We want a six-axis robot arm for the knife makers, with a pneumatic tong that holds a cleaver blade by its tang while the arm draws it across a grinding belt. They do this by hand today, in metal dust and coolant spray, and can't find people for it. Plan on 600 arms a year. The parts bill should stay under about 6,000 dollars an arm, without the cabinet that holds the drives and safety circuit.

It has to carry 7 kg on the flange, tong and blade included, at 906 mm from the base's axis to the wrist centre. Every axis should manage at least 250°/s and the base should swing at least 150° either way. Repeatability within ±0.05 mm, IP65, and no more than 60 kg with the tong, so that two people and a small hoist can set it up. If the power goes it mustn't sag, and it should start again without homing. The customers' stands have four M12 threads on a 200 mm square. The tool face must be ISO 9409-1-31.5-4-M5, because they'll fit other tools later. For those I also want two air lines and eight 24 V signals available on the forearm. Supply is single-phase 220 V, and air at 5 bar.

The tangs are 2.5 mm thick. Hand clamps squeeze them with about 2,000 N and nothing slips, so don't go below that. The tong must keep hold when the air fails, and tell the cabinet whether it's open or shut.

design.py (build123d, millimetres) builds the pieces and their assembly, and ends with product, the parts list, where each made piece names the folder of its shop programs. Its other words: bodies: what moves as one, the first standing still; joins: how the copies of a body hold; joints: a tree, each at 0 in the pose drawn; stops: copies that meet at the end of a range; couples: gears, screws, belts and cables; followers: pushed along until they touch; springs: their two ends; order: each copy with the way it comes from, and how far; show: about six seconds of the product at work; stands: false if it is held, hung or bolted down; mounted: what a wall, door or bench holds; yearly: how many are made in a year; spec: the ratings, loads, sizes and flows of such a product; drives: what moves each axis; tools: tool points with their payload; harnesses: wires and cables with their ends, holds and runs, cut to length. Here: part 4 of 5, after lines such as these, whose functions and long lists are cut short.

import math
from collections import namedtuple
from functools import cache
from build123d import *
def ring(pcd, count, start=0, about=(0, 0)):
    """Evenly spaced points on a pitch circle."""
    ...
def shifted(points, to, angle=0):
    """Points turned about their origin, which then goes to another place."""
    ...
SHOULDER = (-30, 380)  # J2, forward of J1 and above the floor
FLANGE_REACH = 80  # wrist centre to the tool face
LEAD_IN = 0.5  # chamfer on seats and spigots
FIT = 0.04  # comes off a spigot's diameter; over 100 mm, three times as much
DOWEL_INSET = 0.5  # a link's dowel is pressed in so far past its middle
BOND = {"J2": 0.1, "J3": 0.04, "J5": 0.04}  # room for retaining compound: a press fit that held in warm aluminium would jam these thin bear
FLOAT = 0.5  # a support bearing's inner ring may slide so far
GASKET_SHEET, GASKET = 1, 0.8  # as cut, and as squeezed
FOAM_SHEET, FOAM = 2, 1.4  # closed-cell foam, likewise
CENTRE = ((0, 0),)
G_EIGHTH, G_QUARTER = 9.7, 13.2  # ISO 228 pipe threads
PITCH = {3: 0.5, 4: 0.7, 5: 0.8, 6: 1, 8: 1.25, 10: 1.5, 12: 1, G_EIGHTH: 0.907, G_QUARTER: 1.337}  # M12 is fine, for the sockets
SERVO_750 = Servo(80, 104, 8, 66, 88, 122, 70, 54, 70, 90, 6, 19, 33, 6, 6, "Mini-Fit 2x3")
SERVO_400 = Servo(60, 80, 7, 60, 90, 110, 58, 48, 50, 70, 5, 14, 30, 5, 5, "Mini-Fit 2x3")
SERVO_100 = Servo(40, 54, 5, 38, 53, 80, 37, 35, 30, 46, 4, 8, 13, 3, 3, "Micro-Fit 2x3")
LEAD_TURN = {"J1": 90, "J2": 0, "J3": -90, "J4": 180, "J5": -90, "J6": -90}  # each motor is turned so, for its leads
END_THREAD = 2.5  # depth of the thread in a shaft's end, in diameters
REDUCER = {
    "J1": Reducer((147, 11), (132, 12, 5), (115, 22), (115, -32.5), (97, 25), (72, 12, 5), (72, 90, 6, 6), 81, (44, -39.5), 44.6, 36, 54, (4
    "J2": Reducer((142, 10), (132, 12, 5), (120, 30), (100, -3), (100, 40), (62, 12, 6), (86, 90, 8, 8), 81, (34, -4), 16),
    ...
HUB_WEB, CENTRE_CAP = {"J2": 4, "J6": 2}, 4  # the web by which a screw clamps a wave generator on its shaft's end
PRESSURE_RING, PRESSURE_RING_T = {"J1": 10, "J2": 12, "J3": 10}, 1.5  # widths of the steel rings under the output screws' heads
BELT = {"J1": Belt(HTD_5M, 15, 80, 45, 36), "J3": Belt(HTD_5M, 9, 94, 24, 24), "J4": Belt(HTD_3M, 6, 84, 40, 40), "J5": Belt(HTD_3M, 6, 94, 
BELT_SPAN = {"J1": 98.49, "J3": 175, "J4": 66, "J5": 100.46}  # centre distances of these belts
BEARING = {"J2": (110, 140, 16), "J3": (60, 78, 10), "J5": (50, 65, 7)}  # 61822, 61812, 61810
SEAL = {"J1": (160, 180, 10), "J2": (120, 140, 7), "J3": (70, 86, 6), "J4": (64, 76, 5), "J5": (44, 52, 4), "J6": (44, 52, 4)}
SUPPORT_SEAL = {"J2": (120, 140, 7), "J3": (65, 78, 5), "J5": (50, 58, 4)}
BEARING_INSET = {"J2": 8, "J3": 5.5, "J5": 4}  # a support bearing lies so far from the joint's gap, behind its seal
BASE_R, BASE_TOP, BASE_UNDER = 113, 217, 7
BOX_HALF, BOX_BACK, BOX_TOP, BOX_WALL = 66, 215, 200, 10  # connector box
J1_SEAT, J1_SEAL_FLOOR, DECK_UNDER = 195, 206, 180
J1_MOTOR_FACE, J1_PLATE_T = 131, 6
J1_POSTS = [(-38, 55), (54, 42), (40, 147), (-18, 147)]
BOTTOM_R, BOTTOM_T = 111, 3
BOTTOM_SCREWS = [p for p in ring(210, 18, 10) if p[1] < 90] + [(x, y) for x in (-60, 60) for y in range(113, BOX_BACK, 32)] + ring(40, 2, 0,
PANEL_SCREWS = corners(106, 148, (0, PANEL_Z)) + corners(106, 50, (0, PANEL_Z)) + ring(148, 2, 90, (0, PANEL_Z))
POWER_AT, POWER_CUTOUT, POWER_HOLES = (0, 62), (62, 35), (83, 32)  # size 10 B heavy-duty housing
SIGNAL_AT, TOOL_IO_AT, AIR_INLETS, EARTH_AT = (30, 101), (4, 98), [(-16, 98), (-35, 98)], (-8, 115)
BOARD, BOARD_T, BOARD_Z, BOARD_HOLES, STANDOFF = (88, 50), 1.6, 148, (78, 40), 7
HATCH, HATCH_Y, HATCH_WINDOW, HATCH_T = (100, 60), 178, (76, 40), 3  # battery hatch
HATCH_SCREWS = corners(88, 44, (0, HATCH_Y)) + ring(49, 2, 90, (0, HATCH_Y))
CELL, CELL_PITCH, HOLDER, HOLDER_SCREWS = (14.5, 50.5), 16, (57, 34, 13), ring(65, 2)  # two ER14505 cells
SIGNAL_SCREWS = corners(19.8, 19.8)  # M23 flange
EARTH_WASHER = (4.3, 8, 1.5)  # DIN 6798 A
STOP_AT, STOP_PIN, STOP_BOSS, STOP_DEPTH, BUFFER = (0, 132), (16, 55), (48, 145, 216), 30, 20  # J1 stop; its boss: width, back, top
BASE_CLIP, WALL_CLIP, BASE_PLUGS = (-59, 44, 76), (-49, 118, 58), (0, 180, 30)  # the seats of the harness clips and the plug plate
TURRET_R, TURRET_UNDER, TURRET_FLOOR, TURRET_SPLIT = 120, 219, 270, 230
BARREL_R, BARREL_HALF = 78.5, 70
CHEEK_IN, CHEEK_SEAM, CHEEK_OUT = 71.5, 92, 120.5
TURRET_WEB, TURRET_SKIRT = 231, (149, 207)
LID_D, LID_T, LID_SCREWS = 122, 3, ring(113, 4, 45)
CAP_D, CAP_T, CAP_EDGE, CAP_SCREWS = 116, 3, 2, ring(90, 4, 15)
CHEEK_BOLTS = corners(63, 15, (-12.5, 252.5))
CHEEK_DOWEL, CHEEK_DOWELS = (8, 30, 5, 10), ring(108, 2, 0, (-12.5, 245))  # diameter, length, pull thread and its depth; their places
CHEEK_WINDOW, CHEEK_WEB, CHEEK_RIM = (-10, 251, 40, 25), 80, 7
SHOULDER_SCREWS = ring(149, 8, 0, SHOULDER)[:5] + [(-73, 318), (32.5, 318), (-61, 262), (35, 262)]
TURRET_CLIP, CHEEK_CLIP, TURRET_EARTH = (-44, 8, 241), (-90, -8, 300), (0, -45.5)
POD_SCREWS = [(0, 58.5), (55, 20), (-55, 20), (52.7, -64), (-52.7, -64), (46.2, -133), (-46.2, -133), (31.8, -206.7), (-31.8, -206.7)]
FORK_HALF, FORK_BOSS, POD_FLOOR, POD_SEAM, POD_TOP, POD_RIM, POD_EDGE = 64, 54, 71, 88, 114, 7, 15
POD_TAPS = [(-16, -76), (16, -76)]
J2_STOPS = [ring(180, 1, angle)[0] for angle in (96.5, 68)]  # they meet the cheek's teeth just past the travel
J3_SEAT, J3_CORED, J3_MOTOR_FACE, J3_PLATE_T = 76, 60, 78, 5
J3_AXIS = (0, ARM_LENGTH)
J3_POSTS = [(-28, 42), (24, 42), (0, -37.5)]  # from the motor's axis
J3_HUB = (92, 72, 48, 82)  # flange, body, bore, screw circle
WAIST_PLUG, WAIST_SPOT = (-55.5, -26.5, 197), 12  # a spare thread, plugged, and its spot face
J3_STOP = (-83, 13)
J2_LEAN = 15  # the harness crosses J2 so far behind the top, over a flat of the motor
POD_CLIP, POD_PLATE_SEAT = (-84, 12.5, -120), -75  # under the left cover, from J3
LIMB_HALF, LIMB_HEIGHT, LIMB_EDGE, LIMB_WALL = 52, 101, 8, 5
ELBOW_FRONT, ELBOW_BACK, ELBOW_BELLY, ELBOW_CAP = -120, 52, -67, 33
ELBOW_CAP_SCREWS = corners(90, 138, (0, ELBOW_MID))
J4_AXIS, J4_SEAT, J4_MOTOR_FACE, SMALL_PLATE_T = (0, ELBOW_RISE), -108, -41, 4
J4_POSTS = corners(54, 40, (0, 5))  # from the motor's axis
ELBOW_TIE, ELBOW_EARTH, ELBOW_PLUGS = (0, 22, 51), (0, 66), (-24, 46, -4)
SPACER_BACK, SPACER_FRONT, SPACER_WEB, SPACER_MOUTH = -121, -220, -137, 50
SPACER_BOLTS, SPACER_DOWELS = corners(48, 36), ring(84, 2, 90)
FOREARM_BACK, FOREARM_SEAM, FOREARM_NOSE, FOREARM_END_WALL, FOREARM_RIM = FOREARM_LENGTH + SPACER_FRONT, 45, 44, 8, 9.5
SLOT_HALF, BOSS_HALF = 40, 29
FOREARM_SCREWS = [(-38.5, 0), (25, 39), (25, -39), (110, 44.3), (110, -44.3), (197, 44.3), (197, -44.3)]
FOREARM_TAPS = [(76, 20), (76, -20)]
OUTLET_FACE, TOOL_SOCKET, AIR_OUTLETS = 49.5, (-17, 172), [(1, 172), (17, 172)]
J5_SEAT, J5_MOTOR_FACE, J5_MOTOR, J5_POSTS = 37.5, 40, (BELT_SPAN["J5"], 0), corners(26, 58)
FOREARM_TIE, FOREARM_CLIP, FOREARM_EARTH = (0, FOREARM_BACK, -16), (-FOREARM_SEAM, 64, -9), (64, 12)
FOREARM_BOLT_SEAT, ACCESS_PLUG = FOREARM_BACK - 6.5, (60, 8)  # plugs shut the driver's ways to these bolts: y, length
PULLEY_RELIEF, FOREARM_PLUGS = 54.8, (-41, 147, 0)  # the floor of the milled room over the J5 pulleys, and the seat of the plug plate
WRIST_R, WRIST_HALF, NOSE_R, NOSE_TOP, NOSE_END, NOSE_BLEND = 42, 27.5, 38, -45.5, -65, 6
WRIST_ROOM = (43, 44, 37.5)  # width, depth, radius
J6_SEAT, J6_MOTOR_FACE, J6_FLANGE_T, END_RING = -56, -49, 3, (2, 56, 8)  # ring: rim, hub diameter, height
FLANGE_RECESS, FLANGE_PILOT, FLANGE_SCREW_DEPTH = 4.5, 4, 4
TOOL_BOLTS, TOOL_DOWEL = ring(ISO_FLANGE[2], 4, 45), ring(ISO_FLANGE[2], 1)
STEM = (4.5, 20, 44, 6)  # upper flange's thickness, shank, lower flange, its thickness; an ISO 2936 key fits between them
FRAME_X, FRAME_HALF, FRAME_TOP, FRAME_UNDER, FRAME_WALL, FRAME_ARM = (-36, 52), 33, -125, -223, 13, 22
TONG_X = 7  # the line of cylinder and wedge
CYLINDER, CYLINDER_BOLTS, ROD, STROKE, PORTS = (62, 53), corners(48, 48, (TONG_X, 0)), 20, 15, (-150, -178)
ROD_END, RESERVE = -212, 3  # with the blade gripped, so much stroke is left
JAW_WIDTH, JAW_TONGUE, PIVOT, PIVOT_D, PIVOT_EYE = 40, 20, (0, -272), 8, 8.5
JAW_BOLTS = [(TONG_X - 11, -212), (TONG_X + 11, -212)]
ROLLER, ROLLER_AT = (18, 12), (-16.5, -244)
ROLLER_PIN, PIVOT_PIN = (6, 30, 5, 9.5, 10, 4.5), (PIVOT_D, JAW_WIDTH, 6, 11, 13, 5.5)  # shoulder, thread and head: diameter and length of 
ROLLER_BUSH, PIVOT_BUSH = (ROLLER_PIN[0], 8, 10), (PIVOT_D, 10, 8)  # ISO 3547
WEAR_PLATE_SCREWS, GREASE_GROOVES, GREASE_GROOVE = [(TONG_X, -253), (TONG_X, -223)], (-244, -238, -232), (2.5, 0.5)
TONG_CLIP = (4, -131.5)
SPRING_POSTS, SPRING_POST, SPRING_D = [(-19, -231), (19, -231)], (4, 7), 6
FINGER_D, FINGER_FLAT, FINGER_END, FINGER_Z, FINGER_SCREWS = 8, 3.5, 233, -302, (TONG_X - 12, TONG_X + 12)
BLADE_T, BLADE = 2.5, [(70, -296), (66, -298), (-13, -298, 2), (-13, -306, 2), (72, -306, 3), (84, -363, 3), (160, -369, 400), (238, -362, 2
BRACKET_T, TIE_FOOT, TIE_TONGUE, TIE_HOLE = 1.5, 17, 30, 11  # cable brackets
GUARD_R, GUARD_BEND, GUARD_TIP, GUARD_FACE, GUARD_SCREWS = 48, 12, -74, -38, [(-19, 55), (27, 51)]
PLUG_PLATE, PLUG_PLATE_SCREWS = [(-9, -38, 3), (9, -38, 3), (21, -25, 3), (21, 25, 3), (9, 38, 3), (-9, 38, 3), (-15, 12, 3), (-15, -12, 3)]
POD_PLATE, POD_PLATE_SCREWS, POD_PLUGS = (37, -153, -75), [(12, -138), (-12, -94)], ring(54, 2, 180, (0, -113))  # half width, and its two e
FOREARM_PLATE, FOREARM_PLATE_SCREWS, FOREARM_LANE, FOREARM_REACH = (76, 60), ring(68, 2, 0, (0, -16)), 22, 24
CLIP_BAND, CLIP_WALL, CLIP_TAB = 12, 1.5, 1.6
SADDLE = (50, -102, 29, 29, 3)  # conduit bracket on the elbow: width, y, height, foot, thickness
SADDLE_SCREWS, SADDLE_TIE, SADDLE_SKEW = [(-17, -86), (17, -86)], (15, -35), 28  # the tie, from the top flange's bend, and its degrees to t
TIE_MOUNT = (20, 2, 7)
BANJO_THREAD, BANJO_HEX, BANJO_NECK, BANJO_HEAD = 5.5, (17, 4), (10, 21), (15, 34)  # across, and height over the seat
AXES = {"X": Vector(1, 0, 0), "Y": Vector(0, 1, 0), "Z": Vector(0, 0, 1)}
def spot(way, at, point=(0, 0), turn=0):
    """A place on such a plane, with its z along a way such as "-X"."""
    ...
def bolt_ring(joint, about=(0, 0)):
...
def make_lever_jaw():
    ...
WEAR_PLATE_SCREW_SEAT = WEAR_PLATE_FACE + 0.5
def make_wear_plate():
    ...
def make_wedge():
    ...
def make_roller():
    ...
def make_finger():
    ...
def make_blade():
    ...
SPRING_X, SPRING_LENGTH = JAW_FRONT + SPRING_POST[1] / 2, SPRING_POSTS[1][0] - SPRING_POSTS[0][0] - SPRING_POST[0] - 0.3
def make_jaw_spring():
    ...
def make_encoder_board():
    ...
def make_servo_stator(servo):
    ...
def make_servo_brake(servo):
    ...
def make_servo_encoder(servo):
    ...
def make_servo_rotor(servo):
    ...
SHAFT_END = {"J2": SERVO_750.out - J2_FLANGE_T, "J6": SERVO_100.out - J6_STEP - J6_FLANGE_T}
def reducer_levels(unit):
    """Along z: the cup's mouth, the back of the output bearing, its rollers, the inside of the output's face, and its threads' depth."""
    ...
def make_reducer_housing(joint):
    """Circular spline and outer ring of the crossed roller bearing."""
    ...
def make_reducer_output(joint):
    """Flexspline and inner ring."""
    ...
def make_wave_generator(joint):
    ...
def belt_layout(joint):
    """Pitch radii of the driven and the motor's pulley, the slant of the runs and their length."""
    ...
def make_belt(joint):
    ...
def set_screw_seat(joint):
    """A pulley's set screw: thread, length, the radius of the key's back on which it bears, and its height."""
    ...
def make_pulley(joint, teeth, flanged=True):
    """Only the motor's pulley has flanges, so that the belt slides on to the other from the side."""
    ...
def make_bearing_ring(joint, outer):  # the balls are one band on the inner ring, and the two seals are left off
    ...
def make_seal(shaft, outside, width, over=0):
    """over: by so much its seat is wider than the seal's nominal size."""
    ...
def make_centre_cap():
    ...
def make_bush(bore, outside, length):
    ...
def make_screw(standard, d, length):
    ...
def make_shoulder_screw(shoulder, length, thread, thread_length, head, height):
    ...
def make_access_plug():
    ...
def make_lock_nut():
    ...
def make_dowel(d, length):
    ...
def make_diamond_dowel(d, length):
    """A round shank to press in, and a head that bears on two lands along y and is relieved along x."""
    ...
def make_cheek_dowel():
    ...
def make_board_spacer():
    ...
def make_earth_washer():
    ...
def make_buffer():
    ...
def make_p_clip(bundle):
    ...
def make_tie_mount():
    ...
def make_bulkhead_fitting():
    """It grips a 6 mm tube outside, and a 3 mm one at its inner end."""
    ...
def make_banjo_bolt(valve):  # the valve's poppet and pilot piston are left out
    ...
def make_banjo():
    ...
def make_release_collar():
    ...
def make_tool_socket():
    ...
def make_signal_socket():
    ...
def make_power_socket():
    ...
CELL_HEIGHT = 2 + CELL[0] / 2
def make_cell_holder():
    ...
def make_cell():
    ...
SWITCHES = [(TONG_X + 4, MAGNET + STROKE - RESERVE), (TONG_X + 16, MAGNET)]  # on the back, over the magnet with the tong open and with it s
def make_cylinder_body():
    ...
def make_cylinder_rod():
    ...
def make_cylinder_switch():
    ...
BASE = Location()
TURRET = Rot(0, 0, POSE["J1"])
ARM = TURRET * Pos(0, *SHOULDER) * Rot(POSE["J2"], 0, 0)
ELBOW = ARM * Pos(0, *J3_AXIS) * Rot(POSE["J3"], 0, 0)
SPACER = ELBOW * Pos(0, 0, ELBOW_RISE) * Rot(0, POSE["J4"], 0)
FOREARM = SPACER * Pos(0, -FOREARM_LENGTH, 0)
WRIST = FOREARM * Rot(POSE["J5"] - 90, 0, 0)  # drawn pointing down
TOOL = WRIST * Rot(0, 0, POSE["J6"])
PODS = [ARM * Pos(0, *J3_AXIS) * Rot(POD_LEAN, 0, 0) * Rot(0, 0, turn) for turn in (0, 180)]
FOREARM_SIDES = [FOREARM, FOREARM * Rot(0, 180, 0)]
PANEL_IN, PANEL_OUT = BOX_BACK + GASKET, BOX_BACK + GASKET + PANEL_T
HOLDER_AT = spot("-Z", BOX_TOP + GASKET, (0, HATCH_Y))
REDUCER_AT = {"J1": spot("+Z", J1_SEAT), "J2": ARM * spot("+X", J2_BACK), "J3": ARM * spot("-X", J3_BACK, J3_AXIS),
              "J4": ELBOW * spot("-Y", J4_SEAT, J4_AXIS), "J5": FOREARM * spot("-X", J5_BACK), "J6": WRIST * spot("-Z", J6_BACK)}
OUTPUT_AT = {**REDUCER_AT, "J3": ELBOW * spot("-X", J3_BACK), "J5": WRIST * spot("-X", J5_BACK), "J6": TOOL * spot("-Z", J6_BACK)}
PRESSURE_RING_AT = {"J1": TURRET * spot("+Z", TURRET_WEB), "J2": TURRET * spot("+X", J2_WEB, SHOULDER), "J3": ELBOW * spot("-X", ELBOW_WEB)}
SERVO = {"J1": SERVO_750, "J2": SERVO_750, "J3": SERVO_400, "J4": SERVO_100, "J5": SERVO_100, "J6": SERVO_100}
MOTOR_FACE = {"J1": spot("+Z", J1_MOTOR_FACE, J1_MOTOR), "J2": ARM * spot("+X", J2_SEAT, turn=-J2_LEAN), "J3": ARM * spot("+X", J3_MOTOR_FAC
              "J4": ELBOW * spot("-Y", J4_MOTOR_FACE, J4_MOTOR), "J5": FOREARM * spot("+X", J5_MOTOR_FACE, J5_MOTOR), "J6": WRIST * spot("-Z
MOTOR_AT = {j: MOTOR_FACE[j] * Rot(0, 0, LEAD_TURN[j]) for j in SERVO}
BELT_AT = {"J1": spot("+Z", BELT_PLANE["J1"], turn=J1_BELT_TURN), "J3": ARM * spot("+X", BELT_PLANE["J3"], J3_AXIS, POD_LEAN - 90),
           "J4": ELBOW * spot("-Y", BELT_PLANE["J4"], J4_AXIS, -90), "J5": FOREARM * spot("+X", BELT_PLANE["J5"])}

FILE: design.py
def pulley_at(joint, on_motor):
    """A pulley's place, turned so that its grooves take the belt's teeth."""
    (r1, r2, slant, run), half = belt_layout(joint), BELT[joint].form.pitch / 2
    turn = math.pi / 2 - slant + ((run - half) / r2 if on_motor else half / r1)
    step = math.tau / (BELT[joint].driver if on_motor else BELT[joint].driven)
    return BELT_AT[joint] * Pos(on_motor * BELT_SPAN[joint], 0, 0) * Rot(0, 0, math.degrees((turn - math.pi / 2) % step) + 90)


def set_screw_at(joint, on_motor):
    _, length, key, height = set_screw_seat(joint)
    return pulley_at(joint, on_motor) * spot("+X", key + length, (0, height))


def in_line(place, other):
    """The first place, turned about its z until its x lies along that of the other."""
    return Plane(place.position, other.x_axis.direction, place.z_axis.direction).location


ROTOR_AT = {j: in_line(MOTOR_FACE[j], pulley_at(j, True)) if j in BELT else MOTOR_FACE[j] for j in SERVO}
GENERATOR_AT = {j: in_line(REDUCER_AT[j], pulley_at(j, False) if j in BELT else MOTOR_FACE[j]) for j in SERVO}
HARNESS_CLIPS = ("base", "turret", "cheek", "wall")
CLIPS = {"base": (spot("-Z", BASE_CLIP[2], BASE_CLIP[:2], 90), 13), "wall": (spot("-Z", WALL_CLIP[2], WALL_CLIP[:2], 90), 13),
         "turret": (TURRET * spot("+Z", TURRET_CLIP[2], TURRET_CLIP[:2]), 13),
         "cheek": (TURRET * spot("-X", CHEEK_CLIP[0], CHEEK_CLIP[1:], -90), 13), "arm": (PODS[0] * spot("-X", POD_CLIP[0], POD_CLIP[1:], -90), 12),
         "forearm": (FOREARM * spot("-X", FOREARM_CLIP[0], FOREARM_CLIP[1:]), 5), "tong": (TOOL * spot("+Y", FRAME_HALF, TONG_CLIP, 90), 5)}
TIES = {"elbow": ELBOW * spot("+Y", ELBOW_TIE[1], ELBOW_TIE[::2], 180), "forearm": FOREARM * spot("-Y", FOREARM_BACK + BRACKET_T, FOREARM_TIE[::2], 180)}
GUARD = ARM * Rot(-J2_LEAN, 0, 0)
PLUG_PLATES = {"base": ("Plug plate-1", spot("-Z", BASE_PLUGS[2], BASE_PLUGS[:2], -90), PLUG_PLATE_SCREWS),
               "arm": ("Arm plug plate-1", PODS[0] * spot("-X", POD_PLATE_SEAT, turn=180), POD_PLATE_SCREWS),
               "elbow": ("Plug plate-2", ELBOW * spot("+Y", ELBOW_PLUGS[1], ELBOW_PLUGS[::2], 180), PLUG_PLATE_SCREWS),
               "forearm": ("Forearm plug plate-1", FOREARM * spot("-X", FOREARM_PLUGS[0], FOREARM_PLUGS[1:], -90), FOREARM_PLATE_SCREWS)}
MOUNTS = {"arm": PODS[0] * spot("+X", POD_TOP, POD_TAPS[1], -8), "forearm": FOREARM * spot("+X", FOREARM_MOUNT_FACE, FOREARM_TAPS[0])}
BRACKET_AT, LEAD_TAB_AT = ELBOW * Pos(0, 0, SADDLE_SEAT), WRIST * spot("-Z", NOSE_END - END_RING[0], turn=90)
BULKHEADS = [spot("+Y", PANEL_OUT, p) for p in AIR_INLETS] + [FOREARM * spot("+Z", OUTLET_FACE, p, 30) for p in AIR_OUTLETS]
EARTHS = [spot("-Y", PANEL_IN, EARTH_AT), TURRET * spot("+Z", TURRET_CLIP[2], TURRET_EARTH), ELBOW * spot("+Y", ELBOW_TIE[1], ELBOW_EARTH), FOREARM * spot("-X", -FOREARM_SEAM, FOREARM_EARTH)]
BONDED = {"turret": "Turret-1", "elbow": "Elbow housing-1", "forearm": "Forearm-1"}  # the links with an earth screw
TOOL_SOCKETS = [spot("+Y", PANEL_OUT, TOOL_IO_AT), FOREARM * spot("+Z", OUTLET_FACE, TOOL_SOCKET)]
PORT_FITTINGS = [TOOL * spot("-X", TONG_X - CYLINDER[0] / 2, (0, z), 180) for z in PORTS]


def row(frame, way, at, points=CENTRE):
    return [frame * spot(way, at, p) for p in points]


def flange_screws(joint, from_front=True):
    return row(REDUCER_AT[joint], *(("+Z", REDUCER[joint].flange[1]) if from_front else ("-Z", 0)), bolt_ring(joint))


def ring_screws(joint):
    return row(PRESSURE_RING_AT[joint], "+Z", PRESSURE_RING_T, output_ring(joint))


def hub_screw(joint):
    return row(REDUCER_AT[joint], "+Z", SHAFT_END[joint] + HUB_WEB[joint])


def motor_screws(joint):
    return row(MOTOR_FACE[joint], "-Z", -SERVO[joint].flange, servo_holes(SERVO[joint], LEAD_TURN[joint]))


def pulley_screws(joint):
    return row(pulley_at(joint, False), "-Z", -RING_PULLEY[joint][0], ring(*REDUCER[joint].hub_taps[:2]))


CAP, BUTTON, SUNK, SET = "ISO4762", "ISO7380", "ISO10642", "ISO4026"
SCREW_WORD = {CAP: "Cap screw", BUTTON: "Button screw", SUNK: "Countersunk screw", SET: "Set screw"}
# Each set of screws: what it holds, then its size, the body that it moves with, and its places.
FIXINGS = {
    "J1 reducer": ((CAP, 5, 25), "base", flange_screws("J1")),
    "J1 pulley": ((CAP, 4, 16), "J1 input", pulley_screws("J1")),
    "J1 motor": ((CAP, 6, 14), "base", motor_screws("J1")),
    "J1 motor pulley": ((SET, 4, 4), "J1 rotor", [set_screw_at("J1", True)]),
    "J1 motor plate": ((CAP, 5, 16), "base", row(BASE, "-Z", J1_MOTOR_FACE, J1_POSTS)),
    "J1 output": ((CAP, 5, 20), "turret", ring_screws("J1")),
    "J1 tube": ((CAP, 3, 8), "turret", row(TURRET, "+Z", TURRET_WEB + 3, J1_TUBE_CUTS[0].points)),
    "J2 motor": ((CAP, 6, 14), "arm", motor_screws("J2")),
    "J2 reducer": ((CAP, 5, 30), "arm", flange_screws("J2")),
    "J2 hub": ((CAP, 6, 16), "J2 rotor", hub_screw("J2")),
    "J2 stops": ((CAP, 8, 16), "arm", row(ARM, "+X", BARREL_HALF, J2_STOPS)),
    "J2 output": ((CAP, 6, 18), "turret", ring_screws("J2")),
    "support cheek": ((CAP, 6, 20), "turret", row(TURRET, "-X", -CHEEK_WEB, CHEEK_BOLTS)),
    "J3 reducer": ((CAP, 4, 16), "arm", flange_screws("J3", False)),
    "J3 output": ((CAP, 5, 16), "elbow", ring_screws("J3")),
    "J3 hub": ((CAP, 4, 12), "arm", row(ARM, "-X", -J3_SEAT - 4, ring(J3_HUB[3], 6, 0, J3_AXIS))),
    "J3 stop": ((CAP, 8, 12), "elbow", row(ELBOW, "+X", J3_STOP_FACE, [J3_STOP])),
    "J3 pulley": ((SET, 4, 4), "J3 input", [set_screw_at("J3", False)]),
    "J3 motor": ((CAP, 5, 12), "arm", motor_screws("J3")),
    "J3 motor pulley": ((SET, 4, 4), "J3 rotor", [set_screw_at("J3", True)]),
    "J3 motor plate": ((CAP, 4, 12), "arm", row(MOTOR_FACE["J3"], "+Z", J3_PLATE_T, J3_POSTS)),
    "J4 reducer": ((CAP, 3, 14), "elbow", flange_screws("J4")),
    "J4 pulley": ((CAP, 3, 30), "J4 input", pulley_screws("J4")),
    "J4 motor": ((CAP, 4, 10), "elbow", motor_screws("J4")),
    "J4 motor pulley": ((SET, 3, 4), "J4 rotor", [set_screw_at("J4", True)]),
    "J4 motor plate": ((CAP, 3, 10), "elbow", row(MOTOR_FACE["J4"], "-Z", 0, J4_POSTS)),
    "J4 output": ((CAP, 3, 14), "forearm", row(SPACER, "-Y", SPACER_WEB, output_ring("J4"))),
    "J4 tube": ((CAP, 3, 8), "forearm", row(SPACER, "-Y", SPACER_WEB - 3, J4_TUBE_CUTS[0].points)),
    "forearm": ((CAP, 5, 16), "forearm", row(FOREARM, "-Y", FOREARM_BOLT_SEAT, SPACER_BOLTS)),
    "J5 reducer": ((CAP, 3, 10), "forearm", flange_screws("J5", False)),
    "J5 output": ((SUNK, 3, 8), "wrist", row(WRIST, "-X", WRIST_ROOM[0] / 2, output_ring("J5"))),

    "J5 trunnion": ((BUTTON, 3, 20), "wrist", row(WRIST, "-X", -WRIST_HALF - TRUNNION_TOP, TRUNNION_CUTS[0].points)),
    "J5 pulley": ((SET, 3, 4), "J5 input", [set_screw_at("J5", False)]),
    "J5 motor": ((CAP, 4, 10), "forearm", motor_screws("J5")),
    "J5 motor pulley": ((SET, 3, 4), "J5 rotor", [set_screw_at("J5", True)]),
    "J5 motor plate": ((CAP, 3, 10), "forearm", row(MOTOR_FACE["J5"], "+Z", SMALL_PLATE_T, J5_POSTS)),
    "J6 motor": ((CAP, 4, 10), "wrist", motor_screws("J6")),
    "end ring": ((CAP, 3, 16), "wrist", row(WRIST, "-Z", NOSE_END - END_RING[0], bolt_ring("J6")[1:-1])),
    "lead tab": ((CAP, 3, 18), "wrist", row(LEAD_TAB_AT, "+Z", BRACKET_T, LEAD_TAB_SCREWS)),
    "test plug": ((BUTTON, 4, 6), "wrist", row(WRIST, "-Y", WRIST_PLUG_SEAT)),
    "J6 hub": ((CAP, 3, 8), "J6 rotor", hub_screw("J6")),
    "J6 output": ((CAP, 3, 8), "flange", row(TOOL, "-Z", FLANGE_SCREW_DEPTH - FLANGE_REACH, output_ring("J6"))),
    **{f"{where} clip": ((CAP, 4, 8), {"wall": "base", "cheek": "turret", "tong": "flange"}.get(where, where), row(place, "+Z", CLIP_TAB)) for where, (place, _) in CLIPS.items()},
    **{f"{where} bracket": ((CAP, 4, 8), where, row(place, *(("-Z", 0) if where == "forearm" else ("+Z", BRACKET_T)))) for where, place in TIES.items()},
    "guard": ((BUTTON, 4, 8), "arm", row(GUARD, "-X", GUARD_FACE - BRACKET_T, GUARD_SCREWS)),
    **{f"{where} plug plate": ((CAP, 3, 6), where, row(place, "+Z", BRACKET_T, points)) for where, (_, place, points) in PLUG_PLATES.items()},
    "arm mount": ((BUTTON, 4, 6), "arm", row(MOUNTS["arm"], "+Z", TIE_MOUNT[1])),
    "forearm mount": ((BUTTON, 4, 8), "forearm", row(MOUNTS["forearm"], "+Z", TIE_MOUNT[1])),
    "waist plug": ((SET, 5, 5), "arm", row(ARM, "-Y", WAIST_PLUG[1], [WAIST_PLUG[::2]])),
    "arm plugs": ((SET, 4, 4), "arm", row(PODS[0], "+X", POD_TOP - 0.5, POD_TAPS[:1]) + row(PODS[1], "+X", POD_TOP - 0.5, POD_TAPS)),
    "forearm plugs": ((SET, 4, 4), "forearm", row(FOREARM, "+X", FOREARM_MOUNT_FACE - 1, FOREARM_TAPS[1:]) + row(FOREARM_SIDES[1], "+X", FOREARM_MOUNT_FACE - 1, FOREARM_TAPS)),
    "power socket": ((CAP, 4, 8), "base", row(BASE, "+Y", PANEL_OUT + 4, POWER_SCREWS)),
    "signal socket": ((CAP, 3, 6), "base", row(BASE, "+Y", PANEL_OUT + 2.5, shifted(SIGNAL_SCREWS, SIGNAL_AT))),
    "board": ((CAP, 3, 12), "base", row(BASE, "-Y", PANEL_IN - STANDOFF - BOARD_T, BOARD_SCREWS)),
    "earth": ((BUTTON, 4, 6), "base", row(EARTHS[0], "+Z", EARTH_WASHER[2])),
    **{f"{link} earth": ((BUTTON, 4, 10), link, row(place, "+Z", EARTH_WASHER[2])) for link, place in zip(BONDED, EARTHS[1:])},
    "connector plate": ((BUTTON, 4, 10), "base", row(BASE, "+Y", PANEL_OUT, PANEL_SCREWS)),
    "cell holder": ((BUTTON, 3, 5), "base", row(HOLDER_AT, "+Z", 2, HOLDER_SCREWS)),
    "battery hatch": ((BUTTON, 4, 10), "base", row(BASE, "+Z", BOX_TOP + GASKET + HATCH_T, HATCH_SCREWS)),
    "bottom plate": ((BUTTON, 4, 10), "base", row(BASE, "-Z", BASE_UNDER - GASKET - BOTTOM_T, BOTTOM_SCREWS)),
    "turret lid": ((SUNK, 3, 8), "turret", row(TURRET, "+Z", TURRET_FLOOR, LID_SCREWS)),
    "shoulder cap": ((SUNK, 3, 8), "turret", row(TURRET, "+X", CHEEK_OUT, shifted(CAP_SCREWS, SHOULDER))),
    "shoulder cover": ((CAP, 3, 10), "turret", row(TURRET, "-X", SHOULDER_COVER_SEAT, SHOULDER_SCREWS)),
    **{f"arm cover {k}": ((CAP, 3, 10), "arm", row(side, "+X", POD_SCREW_SEAT, POD_SCREWS)) for k, side in enumerate(PODS, 1)},
    "elbow cap": ((CAP, 4, 12), "elbow", row(ELBOW, "+Y", ELBOW_CAP_SEAT, ELBOW_CAP_SCREWS)),
    **{f"forearm cover {k}": ((CAP, 3, 8), "forearm", row(side, "+X", FOREARM_SCREW_SEAT, FOREARM_SCREWS)) for k, side in enumerate(FOREARM_SIDES, 1)},
    "conduit bracket": ((CAP, 4, 10), "elbow", row(ELBOW, "+Z", SADDLE_SEAT + SADDLE[4], SADDLE_SCREWS)),
    "stem": ((CAP, 5, 12), "flange", row(TOOL, "-Z", -FLANGE_REACH - STEM[0], TOOL_BOLTS)),
    "frame": ((CAP, 6, 12), "flange", row(TOOL, "-Z", FRAME_CUTS[3].floor, TOOL_BOLTS)),
    "wedge": ((SET, 10, 25), "wedge", row(TOOL, "-Z", ROD_END - 12, [(TONG_X, 0)])),
    "cylinder": ((CAP, 8, 16), "flange", row(TOOL, "+Z", FRAME_CUTS[0].floor, CYLINDER_BOLTS)),
    "fixed jaw": ((CAP, 6, 20), "flange", row(TOOL, "+Y", FRAME_HALF, JAW_BOLTS)),
    "wear plate": ((SUNK, 3, 10), "flange", row(TOOL, "-Y", WEAR_PLATE_SCREW_SEAT, WEAR_PLATE_SCREWS)),
    "fixed finger": ((CAP, 3, 8), "flange", row(TOOL, "+Y", FINGER_SEAT, jaw_cuts(1)[2].points)),
    "lever finger": ((CAP, 3, 8), "jaw", row(TOOL, "-Y", -FINGER_SEAT, jaw_cuts(1)[2].points)),
}


def screws(*size):
    """All copies of one screw."""
    return [place * make_screw(*size) for kind, _, places in FIXINGS.values() if kind == size for place in places]


def screw_name(standard, d, length):
    return f"{SCREW_WORD[standard]} M{d}x{length}"


def set_of(table, holds, name):
    """The names of the copies in one set."""
    size, _, places = table[holds]
    before = sum(len(table[other][2]) for other in list(table)[:list(table).index(holds)] if table[other][0] == size)
    return [f"{name(*size)}-{before + k + 1}" for k in range(len(places))]


def screws_of(holds):
    return set_of(FIXINGS, holds, screw_name)


ROUND, DIAMOND = "Dowel", "Diamond dowel"
OUTPUT_LINK = {"J1": "Turret-1", "J2": "Turret-1", "J3": "Elbow housing-1", "J4": "Forearm spacer-1", "J5": "Wrist body-1", "J6": "Tool flange-1"}


def link_dowels(joint):
    """Their lands face round the axis, and their relief toward it."""
    (_, angle, d, _), face = REDUCER[joint].dowels, REDUCER[joint].output[1]
    return (DIAMOND, d, 2 * d), OUTPUT_LINK[joint], [OUTPUT_AT[joint] * spot("-Z", face + d + DOWEL_INSET, p, angle) for p in output_dowels(joint)]


# Each set of dowels: form, diameter and length, the piece into which they are pressed, and their places.
DOWELS = {
    "spacer": ((ROUND, 5, 10), "Forearm spacer-1", row(SPACER, "-Y", SPACER_DOWEL_FLOOR, SPACER_DOWELS[:1])),
    "spacer diamond": ((DIAMOND, 5, 10), "Forearm spacer-1", [SPACER * spot("-Y", SPACER_DOWEL_FLOOR, SPACER_DOWELS[1], 90)]),
    "stem": ((ROUND, 5, 10), "Tool stem-1", row(TOOL, "+Z", -FLANGE_REACH - STEM[0], TOOL_DOWEL)),
    **{j: link_dowels(j) for j in REDUCER},
}


def dowels(form, *size):
    make = make_diamond_dowel if form == DIAMOND else make_dowel
    return [place * make(*size) for kind, _, places in DOWELS.values() if kind == (form, *size) for place in places]


def dowel_name(form, d, length):
    return f"{form} {d}x{length}"


def dowels_of(holds):
    return set_of(DOWELS, holds, dowel_name)


if __name__ == "__main__":
    SUPPORT_AT = {"J2": ARM * spot("+X", -BARREL_HALF), "J3": ELBOW * spot("+X", -LIMB_HALF), "J5": FOREARM * spot("-X", -BOSS_HALF)}
    BEARING_AT = {j: place * Pos(0, 0, BEARING_INSET[j]) for j, place in SUPPORT_AT.items()}

    def each(places, piece):
        return [place * piece for place in places]

    def servos(make, servo, places=MOTOR_AT):
        return each([places[j] for j in SERVO if SERVO[j] is servo], make(servo))

    assembly = Compound(children=[
        BASE * make_base(),  # Base-1
        TURRET * make_turret(),  # Turret-1
        TURRET * make_support_cheek(),  # Support cheek-1
        TURRET * make_shoulder_cover(),  # Shoulder cover-1
        TURRET * Pos(0, 0, TURRET_FLOOR - LID_T) * make_turret_lid(),  # Turret lid-1
        TURRET * spot("+X", CHEEK_OUT - CAP_T, SHOULDER) * make_shoulder_cap(),  # Shoulder cap-1
        ARM * make_lower_arm(),  # Lower arm-1
        *each(PODS, make_arm_cover()),  # Arm cover
        ELBOW * make_elbow(),  # Elbow housing-1
        ELBOW * make_elbow_cap(),  # Elbow cap-1
        SPACER * make_spacer(),  # Forearm spacer-1
        FOREARM * make_forearm(),  # Forearm-1
        *each(FOREARM_SIDES, make_forearm_cover()),  # Forearm cover
        WRIST * make_wrist_body(),  # Wrist body-1
        WRIST * spot("-Z", NOSE_END) * make_end_ring(),  # Wrist end ring-1
        TOOL * spot("-Z", J6_OUTPUT) * make_tool_flange(),  # Tool flange-1

        *servos(make_servo_stator, SERVO_750),  # Stator 750 W
        *servos(make_servo_rotor, SERVO_750, ROTOR_AT),  # Rotor 750 W
        *servos(make_servo_brake, SERVO_750),  # Brake 750 W
        *servos(make_servo_encoder, SERVO_750),  # Encoder 750 W
        *servos(make_servo_stator, SERVO_400),  # Stator 400 W
        *servos(make_servo_rotor, SERVO_400, ROTOR_AT),  # Rotor 400 W
        *servos(make_servo_brake, SERVO_400),  # Brake 400 W
        *servos(make_servo_encoder, SERVO_400),  # Encoder 400 W
        *servos(make_servo_stator, SERVO_100),  # Stator 100 W
        *servos(make_servo_rotor, SERVO_100, ROTOR_AT),  # Rotor 100 W
        *servos(make_servo_brake, SERVO_100),  # Brake 100 W
        *servos(make_servo_encoder, SERVO_100),  # Encoder 100 W
        REDUCER_AT["J1"] * make_reducer_housing("J1"),  # J1 reducer housing-1
        OUTPUT_AT["J1"] * make_reducer_output("J1"),  # J1 flexspline output-1
        GENERATOR_AT["J1"] * make_wave_generator("J1"),  # J1 wave generator-1
        REDUCER_AT["J2"] * make_reducer_housing("J2"),  # J2 reducer housing-1
        OUTPUT_AT["J2"] * make_reducer_output("J2"),  # J2 flexspline output-1
        GENERATOR_AT["J2"] * make_wave_generator("J2"),  # J2 wave generator-1
        REDUCER_AT["J3"] * make_reducer_housing("J3"),  # J3 reducer housing-1
        OUTPUT_AT["J3"] * make_reducer_output("J3"),  # J3 flexspline output-1
        GENERATOR_AT["J3"] * make_wave_generator("J3"),  # J3 wave generator-1
        REDUCER_AT["J4"] * make_reducer_housing("J4"),  # J4 reducer housing-1
        OUTPUT_AT["J4"] * make_reducer_output("J4"),  # J4 flexspline output-1
        GENERATOR_AT["J4"] * make_wave_generator("J4"),  # J4 wave generator-1
        REDUCER_AT["J5"] * make_reducer_housing("J5"),  # J5 reducer housing-1
        OUTPUT_AT["J5"] * make_reducer_output("J5"),  # J5 flexspline output-1
        GENERATOR_AT["J5"] * make_wave_generator("J5"),  # J5 wave generator-1
        REDUCER_AT["J6"] * make_reducer_housing("J6"),  # J6 reducer housing-1
        OUTPUT_AT["J6"] * make_reducer_output("J6"),  # J6 flexspline output-1
        GENERATOR_AT["J6"] * make_wave_generator("J6"),  # J6 wave generator-1
        MOTOR_FACE["J1"] * make_motor_plate("J1"),  # J1 motor plate-1
        MOTOR_FACE["J2"] * make_j2_motor_flange(),  # J2 motor flange-1
        MOTOR_FACE["J3"] * make_motor_plate("J3"),  # J3 motor plate-1
        MOTOR_FACE["J4"] * make_motor_plate("J4"),  # J4 motor plate-1
        MOTOR_FACE["J5"] * make_motor_plate("J5"),  # J5 motor plate-1
        MOTOR_FACE["J6"] * make_j6_motor_flange(),  # J6 motor flange-1
        pulley_at("J1", False) * make_ring_pulley("J1"),  # J1 pulley-1
        pulley_at("J1", True) * make_pulley("J1", BELT["J1"].driver),  # J1 motor pulley-1
        pulley_at("J3", False) * make_pulley("J3", BELT["J3"].driven, flanged=False),  # J3 pulley-1
        pulley_at("J3", True) * make_pulley("J3", BELT["J3"].driver),  # J3 motor pulley-1
        pulley_at("J4", False) * make_ring_pulley("J4"),  # J4 pulley-1
        pulley_at("J4", True) * make_pulley("J4", BELT["J4"].driver),  # J4 motor pulley-1
        pulley_at("J5", False) * make_pulley("J5", BELT["J5"].driven, flanged=False),  # J5 pulley-1
        pulley_at("J5", True) * make_pulley("J5", BELT["J5"].driver),  # J5 motor pulley-1
        BELT_AT["J1"] * make_belt("J1"),  # J1 belt-1
        BELT_AT["J3"] * make_belt("J3"),  # J3 belt-1
        BELT_AT["J4"] * make_belt("J4"),  # J4 belt-1
        BELT_AT["J5"] * make_belt("J5"),  # J5 belt-1
        BEARING_AT["J2"] * make_bearing_ring("J2", outer=False),  # J2 bearing inner ring-1
        BEARING_AT["J2"] * make_bearing_ring("J2", outer=True),  # J2 bearing outer ring-1
        BEARING_AT["J3"] * make_bearing_ring("J3", outer=False),  # J3 bearing inner ring-1
        BEARING_AT["J3"] * make_bearing_ring("J3", outer=True),  # J3 bearing outer ring-1
        BEARING_AT["J5"] * make_bearing_ring("J5", outer=False),  # J5 bearing inner ring-1
        BEARING_AT["J5"] * make_bearing_ring("J5", outer=True),  # J5 bearing outer ring-1
        ARM * spot("-X", -J3_SEAT, J3_AXIS) * make_j3_hub(),  # J3 hub-1
        WRIST * spot("-X", -WRIST_HALF) * make_j5_trunnion(),  # J5 trunnion-1
        spot("+Z", J1_SEAL_FLOOR) * make_seal(*SEAL["J1"]),  # J1 seal-1
        TURRET * spot("-X", J2_SEAL_FLOOR, SHOULDER) * make_seal(*SEAL["J2"]),  # J2 seal-1
        ARM * spot("+X", FORK_BOSS, J3_AXIS) * make_seal(*SEAL["J3"]),  # J3 seal-1
        SPACER * spot("+Y", J4_SEAL_FLOOR) * make_seal(*SEAL["J4"]),  # J4 seal-1
        FOREARM * spot("+X", BOSS_HALF) * make_seal(*SEAL["J5"]),  # J5 seal-1
        WRIST * spot("+Z", NOSE_END - END_RING[2] + LEAD_IN) * make_seal(*SEAL["J6"]),  # J6 seal-1
        SUPPORT_AT["J2"] * make_seal(*SUPPORT_SEAL["J2"], BOND["J2"]),  # J2 support seal-1
        SUPPORT_AT["J3"] * make_seal(*SUPPORT_SEAL["J3"], BOND["J3"]),  # J3 support seal-1
        SUPPORT_AT["J5"] * Pos(0, 0, -0.3) * make_seal(*SUPPORT_SEAL["J5"]),  # J5 support seal-1
        TURRET * spot("-Z", TURRET_UNDER) * make_wear_ring("J1"),  # J1 wear ring-1
        TURRET * spot("+X", -BARREL_HALF - FLOAT, SHOULDER) * make_wear_ring("J2"),  # J2 wear ring-1
        OUTPUT_AT["J2"] * Pos(0, 0, REDUCER["J2"].output[1] - CENTRE_CAP) * make_centre_cap(),  # J2 centre cap-1
        PRESSURE_RING_AT["J1"] * make_pressure_ring("J1"),  # J1 pressure ring-1
        PRESSURE_RING_AT["J2"] * make_pressure_ring("J2"),  # J2 pressure ring-1
        PRESSURE_RING_AT["J3"] * make_pressure_ring("J3"),  # J3 pressure ring-1
        *each(row(FOREARM, "-Y", ACCESS_PLUG[0], SPACER_BOLTS), make_access_plug()),  # Access plug
        TURRET * Pos(0, 0, TURRET_WEB) * make_j1_cable_tube(),  # J1 cable tube-1
        SPACER * spot("-Y", SPACER_WEB) * make_j4_cable_tube(),  # J4 cable tube-1
        spot("+Z", STOP_BOSS[2] - STOP_DEPTH, STOP_AT) * make_dowel(*STOP_PIN),  # J1 stop pin-1
        spot("+Z", STOP_BOSS[2], STOP_AT) * make_buffer(),  # J1 buffer-1
        *each(row(TURRET, "-X", CHEEK_DOWEL_END, CHEEK_DOWELS), make_cheek_dowel()),  # Cheek dowel

        Pos(0, 0, BASE_UNDER - GASKET - BOTTOM_T) * make_bottom_plate(),  # Bottom plate-1
        spot("-Y", PANEL_OUT) * make_connector_plate(),  # Connector plate-1
        Pos(0, 0, BOX_TOP + GASKET) * make_battery_hatch(),  # Battery hatch-1
        Pos(0, 0, BASE_UNDER - GASKET) * make_gasket("bottom"),  # Bottom gasket-1
        spot("-Y", PANEL_IN) * make_gasket("panel"),  # Connector gasket-1
        Pos(0, 0, BOX_TOP) * make_gasket("hatch"),  # Hatch gasket-1
        TURRET * Pos(0, 0, LID_SEAT - FOAM) * make_gasket("lid"),  # Lid gasket-1
        TURRET * spot("+X", CAP_SEAT, SHOULDER) * make_gasket("cap"),  # Cap gasket-1
        TURRET * spot("+X", -CHEEK_SEAM - GASKET) * make_gasket("shoulder"),  # Shoulder gasket-1
        *each([side * spot("+X", POD_SEAM) for side in PODS], make_gasket("arm")),  # Arm gasket
        ELBOW * spot("-Y", ELBOW_BACK + GASKET) * make_gasket("elbow"),  # Elbow gasket-1
        *each([side * spot("+X", FOREARM_SEAM) for side in FOREARM_SIDES], make_gasket("forearm")),  # Forearm gasket
        spot("+Y", PANEL_OUT, POWER_AT) * make_power_socket(),  # Power socket-1
        spot("+Y", PANEL_OUT, SIGNAL_AT) * make_signal_socket(),  # Signal socket-1
        *each(TOOL_SOCKETS, make_tool_socket()),  # Tool socket
        *each(BULKHEADS, make_bulkhead_fitting()),  # Bulkhead fitting
        spot("-Y", PANEL_IN - STANDOFF, (0, BOARD_Z)) * make_encoder_board(),  # Encoder board-1
        *each(row(BASE, "-Y", PANEL_IN, BOARD_SCREWS), make_board_spacer()),  # Board spacer
        *each(EARTHS, make_earth_washer()),  # Earth washer
        HOLDER_AT * make_cell_holder(),  # Cell holder-1
        *each(row(HOLDER_AT, "+X", 0, ring(CELL_PITCH, 2, 0, (0, CELL_HEIGHT))), make_cell()),  # Backup cell
        *each([CLIPS[where][0] for where in HARNESS_CLIPS], make_p_clip(CLIPS["base"][1])),  # Harness clip
        CLIPS["arm"][0] * make_p_clip(CLIPS["arm"][1]),  # Arm clip-1
        *each([CLIPS[where][0] for where in ("forearm", "tong")], make_p_clip(CLIPS["tong"][1])),  # Lead clip
        *each(TIES.values(), make_cable_bracket()),  # Cable bracket
        GUARD * make_j2_cable_guard(),  # J2 cable guard-1
        *each([PLUG_PLATES[where][1] for where in ("base", "elbow")], make_plug_plate()),  # Plug plate
        PLUG_PLATES["arm"][1] * make_arm_plug_plate(),  # Arm plug plate-1
        PLUG_PLATES["forearm"][1] * make_forearm_plug_plate(),  # Forearm plug plate-1
        *each(MOUNTS.values(), make_tie_mount()),  # Tie mount
        BRACKET_AT * make_conduit_bracket(),  # Conduit bracket-1
        LEAD_TAB_AT * make_lead_tab(),  # Lead tab-1

        TOOL * spot("-Z", -FLANGE_REACH) * make_tool_stem(),  # Tool stem-1
        TOOL * make_tong_frame(),  # Tong frame-1
        TOOL * make_cylinder_body(),  # Cylinder body-1
        TOOL * Pos(TONG_X, 0, 0) * make_cylinder_rod(),  # Cylinder rod-1
        *each([TOOL * Pos(x, CYLINDER[0] / 2, z) for x, z in SWITCHES], make_cylinder_switch()),  # Cylinder switch
        PORT_FITTINGS[0] * make_banjo_bolt(valve=True),  # Check valve bolt-1
        PORT_FITTINGS[0] * make_banjo(),  # Check valve banjo-1
        PORT_FITTINGS[0] * make_release_collar(),  # Check valve collar-1
        PORT_FITTINGS[1] * make_banjo_bolt(valve=False),  # Branch fitting bolt-1
        PORT_FITTINGS[1] * make_banjo(),  # Branch fitting banjo-1
        PORT_FITTINGS[1] * make_release_collar(),  # Branch fitting collar-1
        TOOL * make_wear_plate(),  # Wear plate-1
        TOOL * make_wedge(),  # Wedge-1
        TOOL * make_fixed_jaw(),  # Fixed jaw-1
        TOOL * make_lever_jaw(),  # Lever jaw-1

        TOOL * spot("+X", ROLLER_SIDE, ROLLER_AT) * make_roller(),  # Roller-1
        TOOL * spot("+X", TONG_X - ROLLER_BUSH[2] / 2, ROLLER_AT) * make_bush(*ROLLER_BUSH),  # Roller bush-1
        TOOL * spot("+X", JAW_FRONT, ROLLER_AT) * make_shoulder_screw(*ROLLER_PIN),  # Roller pin-1
        *each([TOOL * spot(way, TONG_X + side * (JAW_TONGUE / 2 - 0.5), PIVOT) for way, side in (("-X", 1), ("+X", -1))], make_bush(*PIVOT_BUSH)),  # Pivot bush
        TOOL * spot("+X", JAW_FRONT, PIVOT) * make_shoulder_screw(*PIVOT_PIN),  # Pivot pin-1
        TOOL * spot("-X", JAW_REAR, PIVOT) * make_lock_nut(),  # Pivot nut-1
        *each(row(TOOL, "+X", JAW_FRONT + SPRING_POST[1], SPRING_POSTS), make_shoulder_screw(*SPRING_POST, 3, 6, 6, 3)),  # Spring post
        TOOL * spot("+Y", -SPRING_LENGTH / 2, (SPRING_X, SPRING_POSTS[0][1])) * make_jaw_spring(),  # Jaw spring-1
        *each([TOOL * Pos(0, side * FINGER_Y, FINGER_Z) * Rot(90 - 90 * side, 0, 0) for side in (1, -1)], make_finger()),  # Finger
        TOOL * spot("-Y", BLADE_T / 2) * make_blade(),  # Blade-1

        *dowels(ROUND, 5, 10),  # Dowel 5x10
        *dowels(DIAMOND, 4, 8),  # Diamond dowel 4x8
        *dowels(DIAMOND, 5, 10),  # Diamond dowel 5x10
        *dowels(DIAMOND, 6, 12),  # Diamond dowel 6x12
        *dowels(DIAMOND, 8, 16),  # Diamond dowel 8x16
        *screws(BUTTON, 3, 5),  # Button screw M3x5
        *screws(BUTTON, 3, 20),  # Button screw M3x20
        *screws(BUTTON, 4, 6),  # Button screw M4x6
        *screws(BUTTON, 4, 8),  # Button screw M4x8
        *screws(BUTTON, 4, 10),  # Button screw M4x10
        *screws(CAP, 3, 6),  # Cap screw M3x6
        *screws(CAP, 3, 8),  # Cap screw M3x8
        *screws(CAP, 3, 10),  # Cap screw M3x10
        *screws(CAP, 3, 12),  # Cap screw M3x12
        *screws(CAP, 3, 14),  # Cap screw M3x14
        *screws(CAP, 3, 16),  # Cap screw M3x16
        *screws(CAP, 3, 18),  # Cap screw M3x18
        *screws(CAP, 3, 30),  # Cap screw M3x30
        *screws(CAP, 4, 8),  # Cap screw M4x8
        *screws(CAP, 4, 10),  # Cap screw M4x10
        *screws(CAP, 4, 12),  # Cap screw M4x12
        *screws(CAP, 4, 16),  # Cap screw M4x16
        *screws(CAP, 5, 12),  # Cap screw M5x12
        *screws(CAP, 5, 16),  # Cap screw M5x16
        *screws(CAP, 5, 20),  # Cap screw M5x20
        *screws(CAP, 5, 25),  # Cap screw M5x25
        *screws(CAP, 5, 30),  # Cap screw M5x30
        *screws(CAP, 6, 12),  # Cap screw M6x12
        *screws(CAP, 6, 14),  # Cap screw M6x14
        *screws(CAP, 6, 16),  # Cap screw M6x16
        *screws(CAP, 6, 18),  # Cap screw M6x18
        *screws(CAP, 6, 20),  # Cap screw M6x20
        *screws(CAP, 8, 12),  # Cap screw M8x12
        *screws(CAP, 8, 16),  # Cap screw M8x16
        *screws(SET, 3, 4),  # Set screw M3x4
        *screws(SET, 4, 4),  # Set screw M4x4
        *screws(SET, 5, 5),  # Set screw M5x5
        *screws(SET, 10, 25),  # Set screw M10x25
        *screws(SUNK, 3, 8),  # Countersunk screw M3x8
        *screws(SUNK, 3, 10),  # Countersunk screw M3x10
    ])


# ================================================================ product
def at(frame, *point):
    return [round(v, 3) for v in (frame * Pos(*point or (0, 0, 0))).position]


def toward(frame, way):
    return [round(v, 6) for v in (frame * Pos(AXES[way[1]] * int(way[0] + "1"))).position - frame.position]


def copies(name, count):
    return [f"{name}-{k + 1}" for k in range(count)]


def thread(male, d, start, end, points=CENTRE, axis="Z"):
    return [{"male": male, "d": d, "pitch": PITCH[d], "from": at(spot("+" + axis, start, p)), "to": at(spot("+" + axis, end, p))} for p in points]


# The links are solution treated and aged to T6 before they are machined; the covers stay as cast.
WHITE, BLACK, CAST, BAR, SHEET = "#eef1f4 paint", "#17181a paint", "aluminium A356", "aluminium 6061-T6", "mild steel S235"
MADE = {
    "Base": (CAST, BLACK),
    **{name: (CAST, WHITE) for name in ("Turret", "Support cheek", "Shoulder cover", "Lower arm", "Arm cover", "Elbow housing", "Elbow cap", "Forearm spacer", "Forearm", "Forearm cover", "Wrist body")},
    **{name: ("aluminium 5052-H32", WHITE) for name in ("Turret lid", "Shoulder cap")},
    **{name: (BAR, "aluminium") for name in ("J3 hub", "J5 trunnion", "J1 pulley", "J4 pulley", "Tong frame")},
    **{name: ("steel C45", "blackened steel") for name in ("J2 motor flange", "J6 motor flange", "Wrist end ring", "Tool flange")},
    **{name: ("alloy steel 42CrMo4", "steel") for name in ("Wedge", "Roller")},
    "Tool stem": ("stainless steel 304", "stainless steel"), "Wear plate": ("phosphor bronze", "bronze"),
    **{name: ("stainless steel 420", "stainless steel") for name in ("Finger", "J1 wear ring", "J2 wear ring")},
    **{f"{j} pressure ring": ("structural steel S355", "blackened steel") for j in PRESSURE_RING},
    **{name: ("aluminium 7075-T6", "aluminium") for name in ("Fixed jaw", "Lever jaw")},
    **{name: ("acetal (POM)", "white plastic") for name in ("J1 cable tube", "J4 cable tube")},
    **{name: (SHEET, "zinc steel") for name in ("J1 motor plate", "J3 motor plate", "J4 motor plate", "J5 motor plate", "Cable bracket", "Connector plate")},
    **{name: (SHEET, BLACK) for name in ("Bottom plate", "Battery hatch")},
    **{f"{name} gasket": ("rubber NBR", "#b9bdc2 plastic") for name in ("Bottom", "Connector", "Hatch", "Cap", "Shoulder", "Arm", "Elbow", "Forearm")},
    "Conduit bracket": (SHEET, WHITE), "Jaw spring": ("spring steel", "blackened steel"), "Encoder board": ("FR4", "green"), "Lid gasket": ("foam", "black rubber"),
    **{name: (SHEET, "zinc steel") for name in ("J2 cable guard", "Plug plate", "Arm plug plate", "Forearm plug plate", "Lead tab")},
}
PIECES = {name: {"folder": name.lower().replace(" ", "_"), "material": material, "finish": finish} for name, (material, finish) in MADE.items()}


def buy(name, what, material, finish, grams, **more):
    PIECES[name] = {"bought": what, "material": material, "finish": finish, "grams": round(grams, 1), **more}


# watts, rated N m, rated A, brake N m, grams
SERVO_RATING = {SERVO_750: (750, 2.39, 4.4, 3.8, 2900), SERVO_400: (400, 1.27, 2.5, 1.6, 1500), SERVO_100: (100, 0.32, 1.1, 0.32, 560)}
# size, ratio, rated N m, grams of housing, output and wave generator; then the joint's rated and peak N m and degrees a second.
# In grease, sizes 32, 25 and 17 take 4800, 5600 and 7300 rpm at their inputs.
REDUCER_RATING = {"J1": ("hollow unit 32", 80, 118, (2700, 920, 740)), "J2": ("unit 32 with keyed hub for a shaft-end screw", 100, 178, (1610, 990, 600)), "J3": ("unit 25 with input shaft", 100, 87, (780, 430, 290)),
                  "J4": ("hollow unit 17", 80, 22, (630, 230, 140)), "J5": ("flat unit 17 with input shaft", 100, 16, (135, 110, 85)), "J6": ("flat unit 17 with keyed hub for a shaft-end screw", 50, 11, (165, 105, 70))}
JOINT_RATING = {"J1": (118, 304, 360), "J2": (178, 400, 285), "J3": (87, 180, 335), "J4": (18, 43, 450), "J5": (16, 37, 435), "J6": (11, 23, 720)}
for servo, (watts, torque, amps, holding, grams) in SERVO_RATING.items():
    what = f"AC servo motor {watts} W 220 V {amps} A, {torque} N m, 6000 rpm, frame {servo.frame}, short robot type, shaft {servo.shaft} x {servo.out}, with 24 V brake {holding} N m, 23-bit multi-turn encoder and two leads"
    for part, material, finish, share in (("Stator", "steel", "black paint", 0.54), ("Rotor", "steel", "bright steel", 0.2), ("Brake", "steel", "grey steel", 0.22), ("Encoder", "PBT-GF30", "#a3241c plastic", 0.04)):
        buy(f"{part} {watts} W", what, material, finish, share * grams)
    PIECES[f"Rotor {watts} W"]["threads"] = thread(False, servo.end_screw, servo.out, servo.out - END_THREAD * servo.end_screw)
for j, (size, ratio, torque, grams) in REDUCER_RATING.items():
    what, unit = f"strain wave reducer, {size}, {ratio} to 1, {torque} N m, with crossed roller bearing", REDUCER[j]
    buy(f"{j} reducer housing", what, "alloy steel", "grey steel", grams[0])
    buy(f"{j} flexspline output", what, "bearing steel", "bright steel", grams[1], threads=thread(False, unit.taps[2], unit.output[1], unit.output[1] - reducer_levels(unit)[4], output_ring(j)))
    buy(f"{j} wave generator", what, "alloy steel", "bright steel", grams[2], threads=thread(False, unit.hub_taps[2], unit.shaft[1], unit.shaft[1] + 6, ring(*unit.hub_taps[:2])) if unit.bore else [])
for name, (shaft, outside, width) in [(f"{j} seal", size) for j, size in SEAL.items()] + [(f"{j} support seal", size) for j, size in SUPPORT_SEAL.items()]:
    buy(name, f"rotary shaft seal {shaft} x {outside} x {width}, NBR", "rubber", "black rubber", width * (outside ** 2 - shaft ** 2) / 600)
buy("J2 centre cap", "sealing cap 16 x 4, NBR", "rubber", "black rubber", 1)
buy("Cheek dowel", "dowel pin {} h7 x {}, hardened and ground, with M{} pull thread".format(*CHEEK_DOWEL), "bearing steel", "ground steel", 10,
    threads=thread(False, CHEEK_DOWEL[2], CHEEK_DOWEL[1], CHEEK_DOWEL[1] - CHEEK_DOWEL[3]))
for j, grams in (("J2", 500), ("J3", 105), ("J5", 52)):
    for part in ("inner", "outer"):
        buy(f"{j} bearing {part} ring", "thin section ball bearing {} x {} x {}, radial, C3, sealed".format(*BEARING[j]), "bearing steel", "ground steel", grams / 2)
for j, belt in BELT.items():
    length = belt.teeth * belt.form.pitch
    buy(f"{j} belt", f"timing belt HTD {belt.form.pitch}M, {belt.width} wide, endless, {length} long, {belt.teeth} teeth", "rubber", "black rubber", length * belt.width * belt.form.pitch / 1450, flexible=True)
for name, j, teeth, grams in (("J1 motor pulley", "J1", BELT["J1"].driver, 120), ("J3 pulley", "J3", BELT["J3"].driven, 31), ("J3 motor pulley", "J3", BELT["J3"].driver, 36),
                              ("J4 motor pulley", "J4", BELT["J4"].driver, 24), ("J5 pulley", "J5", BELT["J5"].driven, 6), ("J5 motor pulley", "J5", BELT["J5"].driver, 13)):
    d, length, key, height = set_screw_seat(j)
    buy(name, f"timing pulley HTD {BELT[j].form.pitch}M, {teeth} teeth, {BELT[j].width} mm belt, bore {SERVO[j].shaft}, keyway, {'two' if 'motor' in name else 'no'} flanges", "aluminium 6061", "aluminium", grams,
        threads=thread(False, d, key, key + length + 1, [(0, height)], "X"))
buy("J1 buffer", "polyurethane sleeve 16 x 20 x 23, 90 Shore A", "TPU", "black rubber", 3.1)
buy("Access plug", "hexagon socket pipe plug DIN 906, R1/8, face painted white", "steel", WHITE, 4, threads=thread(True, G_EIGHTH, 0, -ACCESS_PLUG[1]))
buy("Power socket", "heavy-duty connector size 10 B, 42 pins and earth, 250 V 10 A, bulkhead housing with insert", "aluminium", "grey paint", 190)
buy("Signal socket", "circular connector M23, 17 pins, square flange, 60 V 7 A", "zinc", "nickel", 55)
buy("Tool socket", "circular connector M12 A, 8 pins, panel, 30 V 2 A", "brass", "nickel", 16, threads=thread(True, 12, 0, -9))
buy("Bulkhead fitting", "push-in bulkhead fitting G1/8 with sealing ring, 6 mm to 3 mm tube, 10 bar", "brass", "brass", 14, threads=thread(True, G_EIGHTH, 0, -8))
# The check valve shuts the air into the cylinder's closing side, so that the grip holds when the supply fails or a tube bursts. Only pressure on the opening line lets it out.
BANJOS = {"Check valve": "pilot-operated check valve, banjo type, G1/4, 6 mm tube, 4 mm pilot tube, 10 bar", "Branch fitting": "push-in banjo fitting G1/4, 6 mm tube, with 4 mm branch, 10 bar"}
for name, what in BANJOS.items():
    buy(f"{name} bolt", what, "brass", "nickel", 38, threads=thread(True, G_QUARTER, 0, -BANJO_THREAD))
    buy(f"{name} banjo", what, "pbt", "black plastic", 4.5)
    buy(f"{name} collar", what, "pom", "blue plastic", 0.3)
buy("Board spacer", "spacer sleeve 6 x 3.2 x 7", "PA6", "white plastic", 0.2)
buy("Earth washer", "serrated lock washer DIN 6798 A 4.3", "steel", "zinc steel", 0.2)
buy("Cell holder", "battery holder for 2 AA cells, separate leads", "PP", "black plastic", 9)
buy("Backup cell", "lithium cell ER14505, 3.6 V 2.6 Ah", "steel", "#1c5fb0 plastic", 18)
for name, where in (("Harness clip", "base"), ("Arm clip", "arm"), ("Lead clip", "tong")):
    buy(name, f"P-clip {CLIPS[where][1]} mm, band 12 wide, rubber-lined steel, M4", "steel", "zinc steel", 0.5 * CLIPS[where][1])
buy("Tie mount", "cable tie mount 20 x 20 for M4", "PA6", "white plastic", 1)
AIR_CYLINDER = "compact air cylinder SDA 50 x 15, double acting, inside thread M10, ports G1/4, magnetic piston"
buy("Cylinder body", AIR_CYLINDER, "aluminium", "aluminium", 330, threads=thread(False, 8, FRAME_CEILING, FRAME_CEILING - 14, CYLINDER_BOLTS)
    + thread(False, G_QUARTER, TONG_X - CYLINDER[0] / 2, TONG_X - CYLINDER[0] / 2 + BANJO_THREAD, [(0, z) for z in PORTS], "X"))
buy("Cylinder rod", AIR_CYLINDER, "stainless steel", "stainless steel", 105, threads=thread(False, 10, ROD_END, ROD_END + 15))
buy("Cylinder switch", "magnetic cylinder switch 24 V 40 mA, two wires, with clamp screw", "PBT-GF30", "black plastic", 4)
buy("Blade", "cleaver blank to be ground", "stainless steel", "stainless steel", 225, prop=True)
for name, (d, length, screw, screw_length, *_), grams in (("Roller pin", ROLLER_PIN, 10), ("Pivot pin", PIVOT_PIN, 23), ("Spring post", (*SPRING_POST, 3, 6), 1.5)):
    buy(name, f"shoulder screw {d} x {length}, M{screw}", "alloy steel", "blackened steel" if name == "Spring post" else "bright steel", grams, threads=thread(True, screw, -length, -length - screw_length))
for name, size in (("Roller bush", ROLLER_BUSH), ("Pivot bush", PIVOT_BUSH)):
    buy(name, "dry plain bush ISO 3547, {} x {} x {}, steel-backed PTFE".format(*size), "steel", "grey steel", 1.6)
PIECES.update({"Pivot nut": {"bought": "ISO7040 M6"}, "J1 stop pin": {"bought": "ISO2338 {}x{}".format(*STOP_PIN)}})
for (form, d, length), _, _ in DOWELS.values():
    if form == DIAMOND:
        buy(dowel_name(form, d, length), f"diamond dowel pin, hardened and ground, no shoulder, shank {d} m6, head {d - FIT:g}, {length} long", "bearing steel", "ground steel", d * d * length / 195)
    else:
        PIECES[dowel_name(form, d, length)] = {"bought": f"ISO2338 {d}x{length}"}
PIECES.update({screw_name(*size): {"bought": "{} M{}x{}".format(*size)} for size, _, _ in FIXINGS.values()})
for finish, sets in (("blackened steel", ("end ring", "lead tab", "stem", "forearm mount")), ("zinc steel", ("J2 stops", "J3 stop", "test plug", "shoulder cap", "arm cover 1", "forearm cover 1"))):
    for holds in sets:
        PIECES[screw_name(*FIXINGS[holds][0])]["finish"] = finish


def motor(joint, *parts):
    """The copies of one joint's servo."""
    number = [j for j in SERVO if SERVO[j] is SERVO[joint]].index(joint) + 1
    return [f"{part} {SERVO_RATING[SERVO[joint]][0]} W-{number}" for part in parts or ("Stator", "Brake", "Encoder")]


def one(*names):
    return [name if name[-1].isdigit() and "-" in name else name + "-1" for name in names]
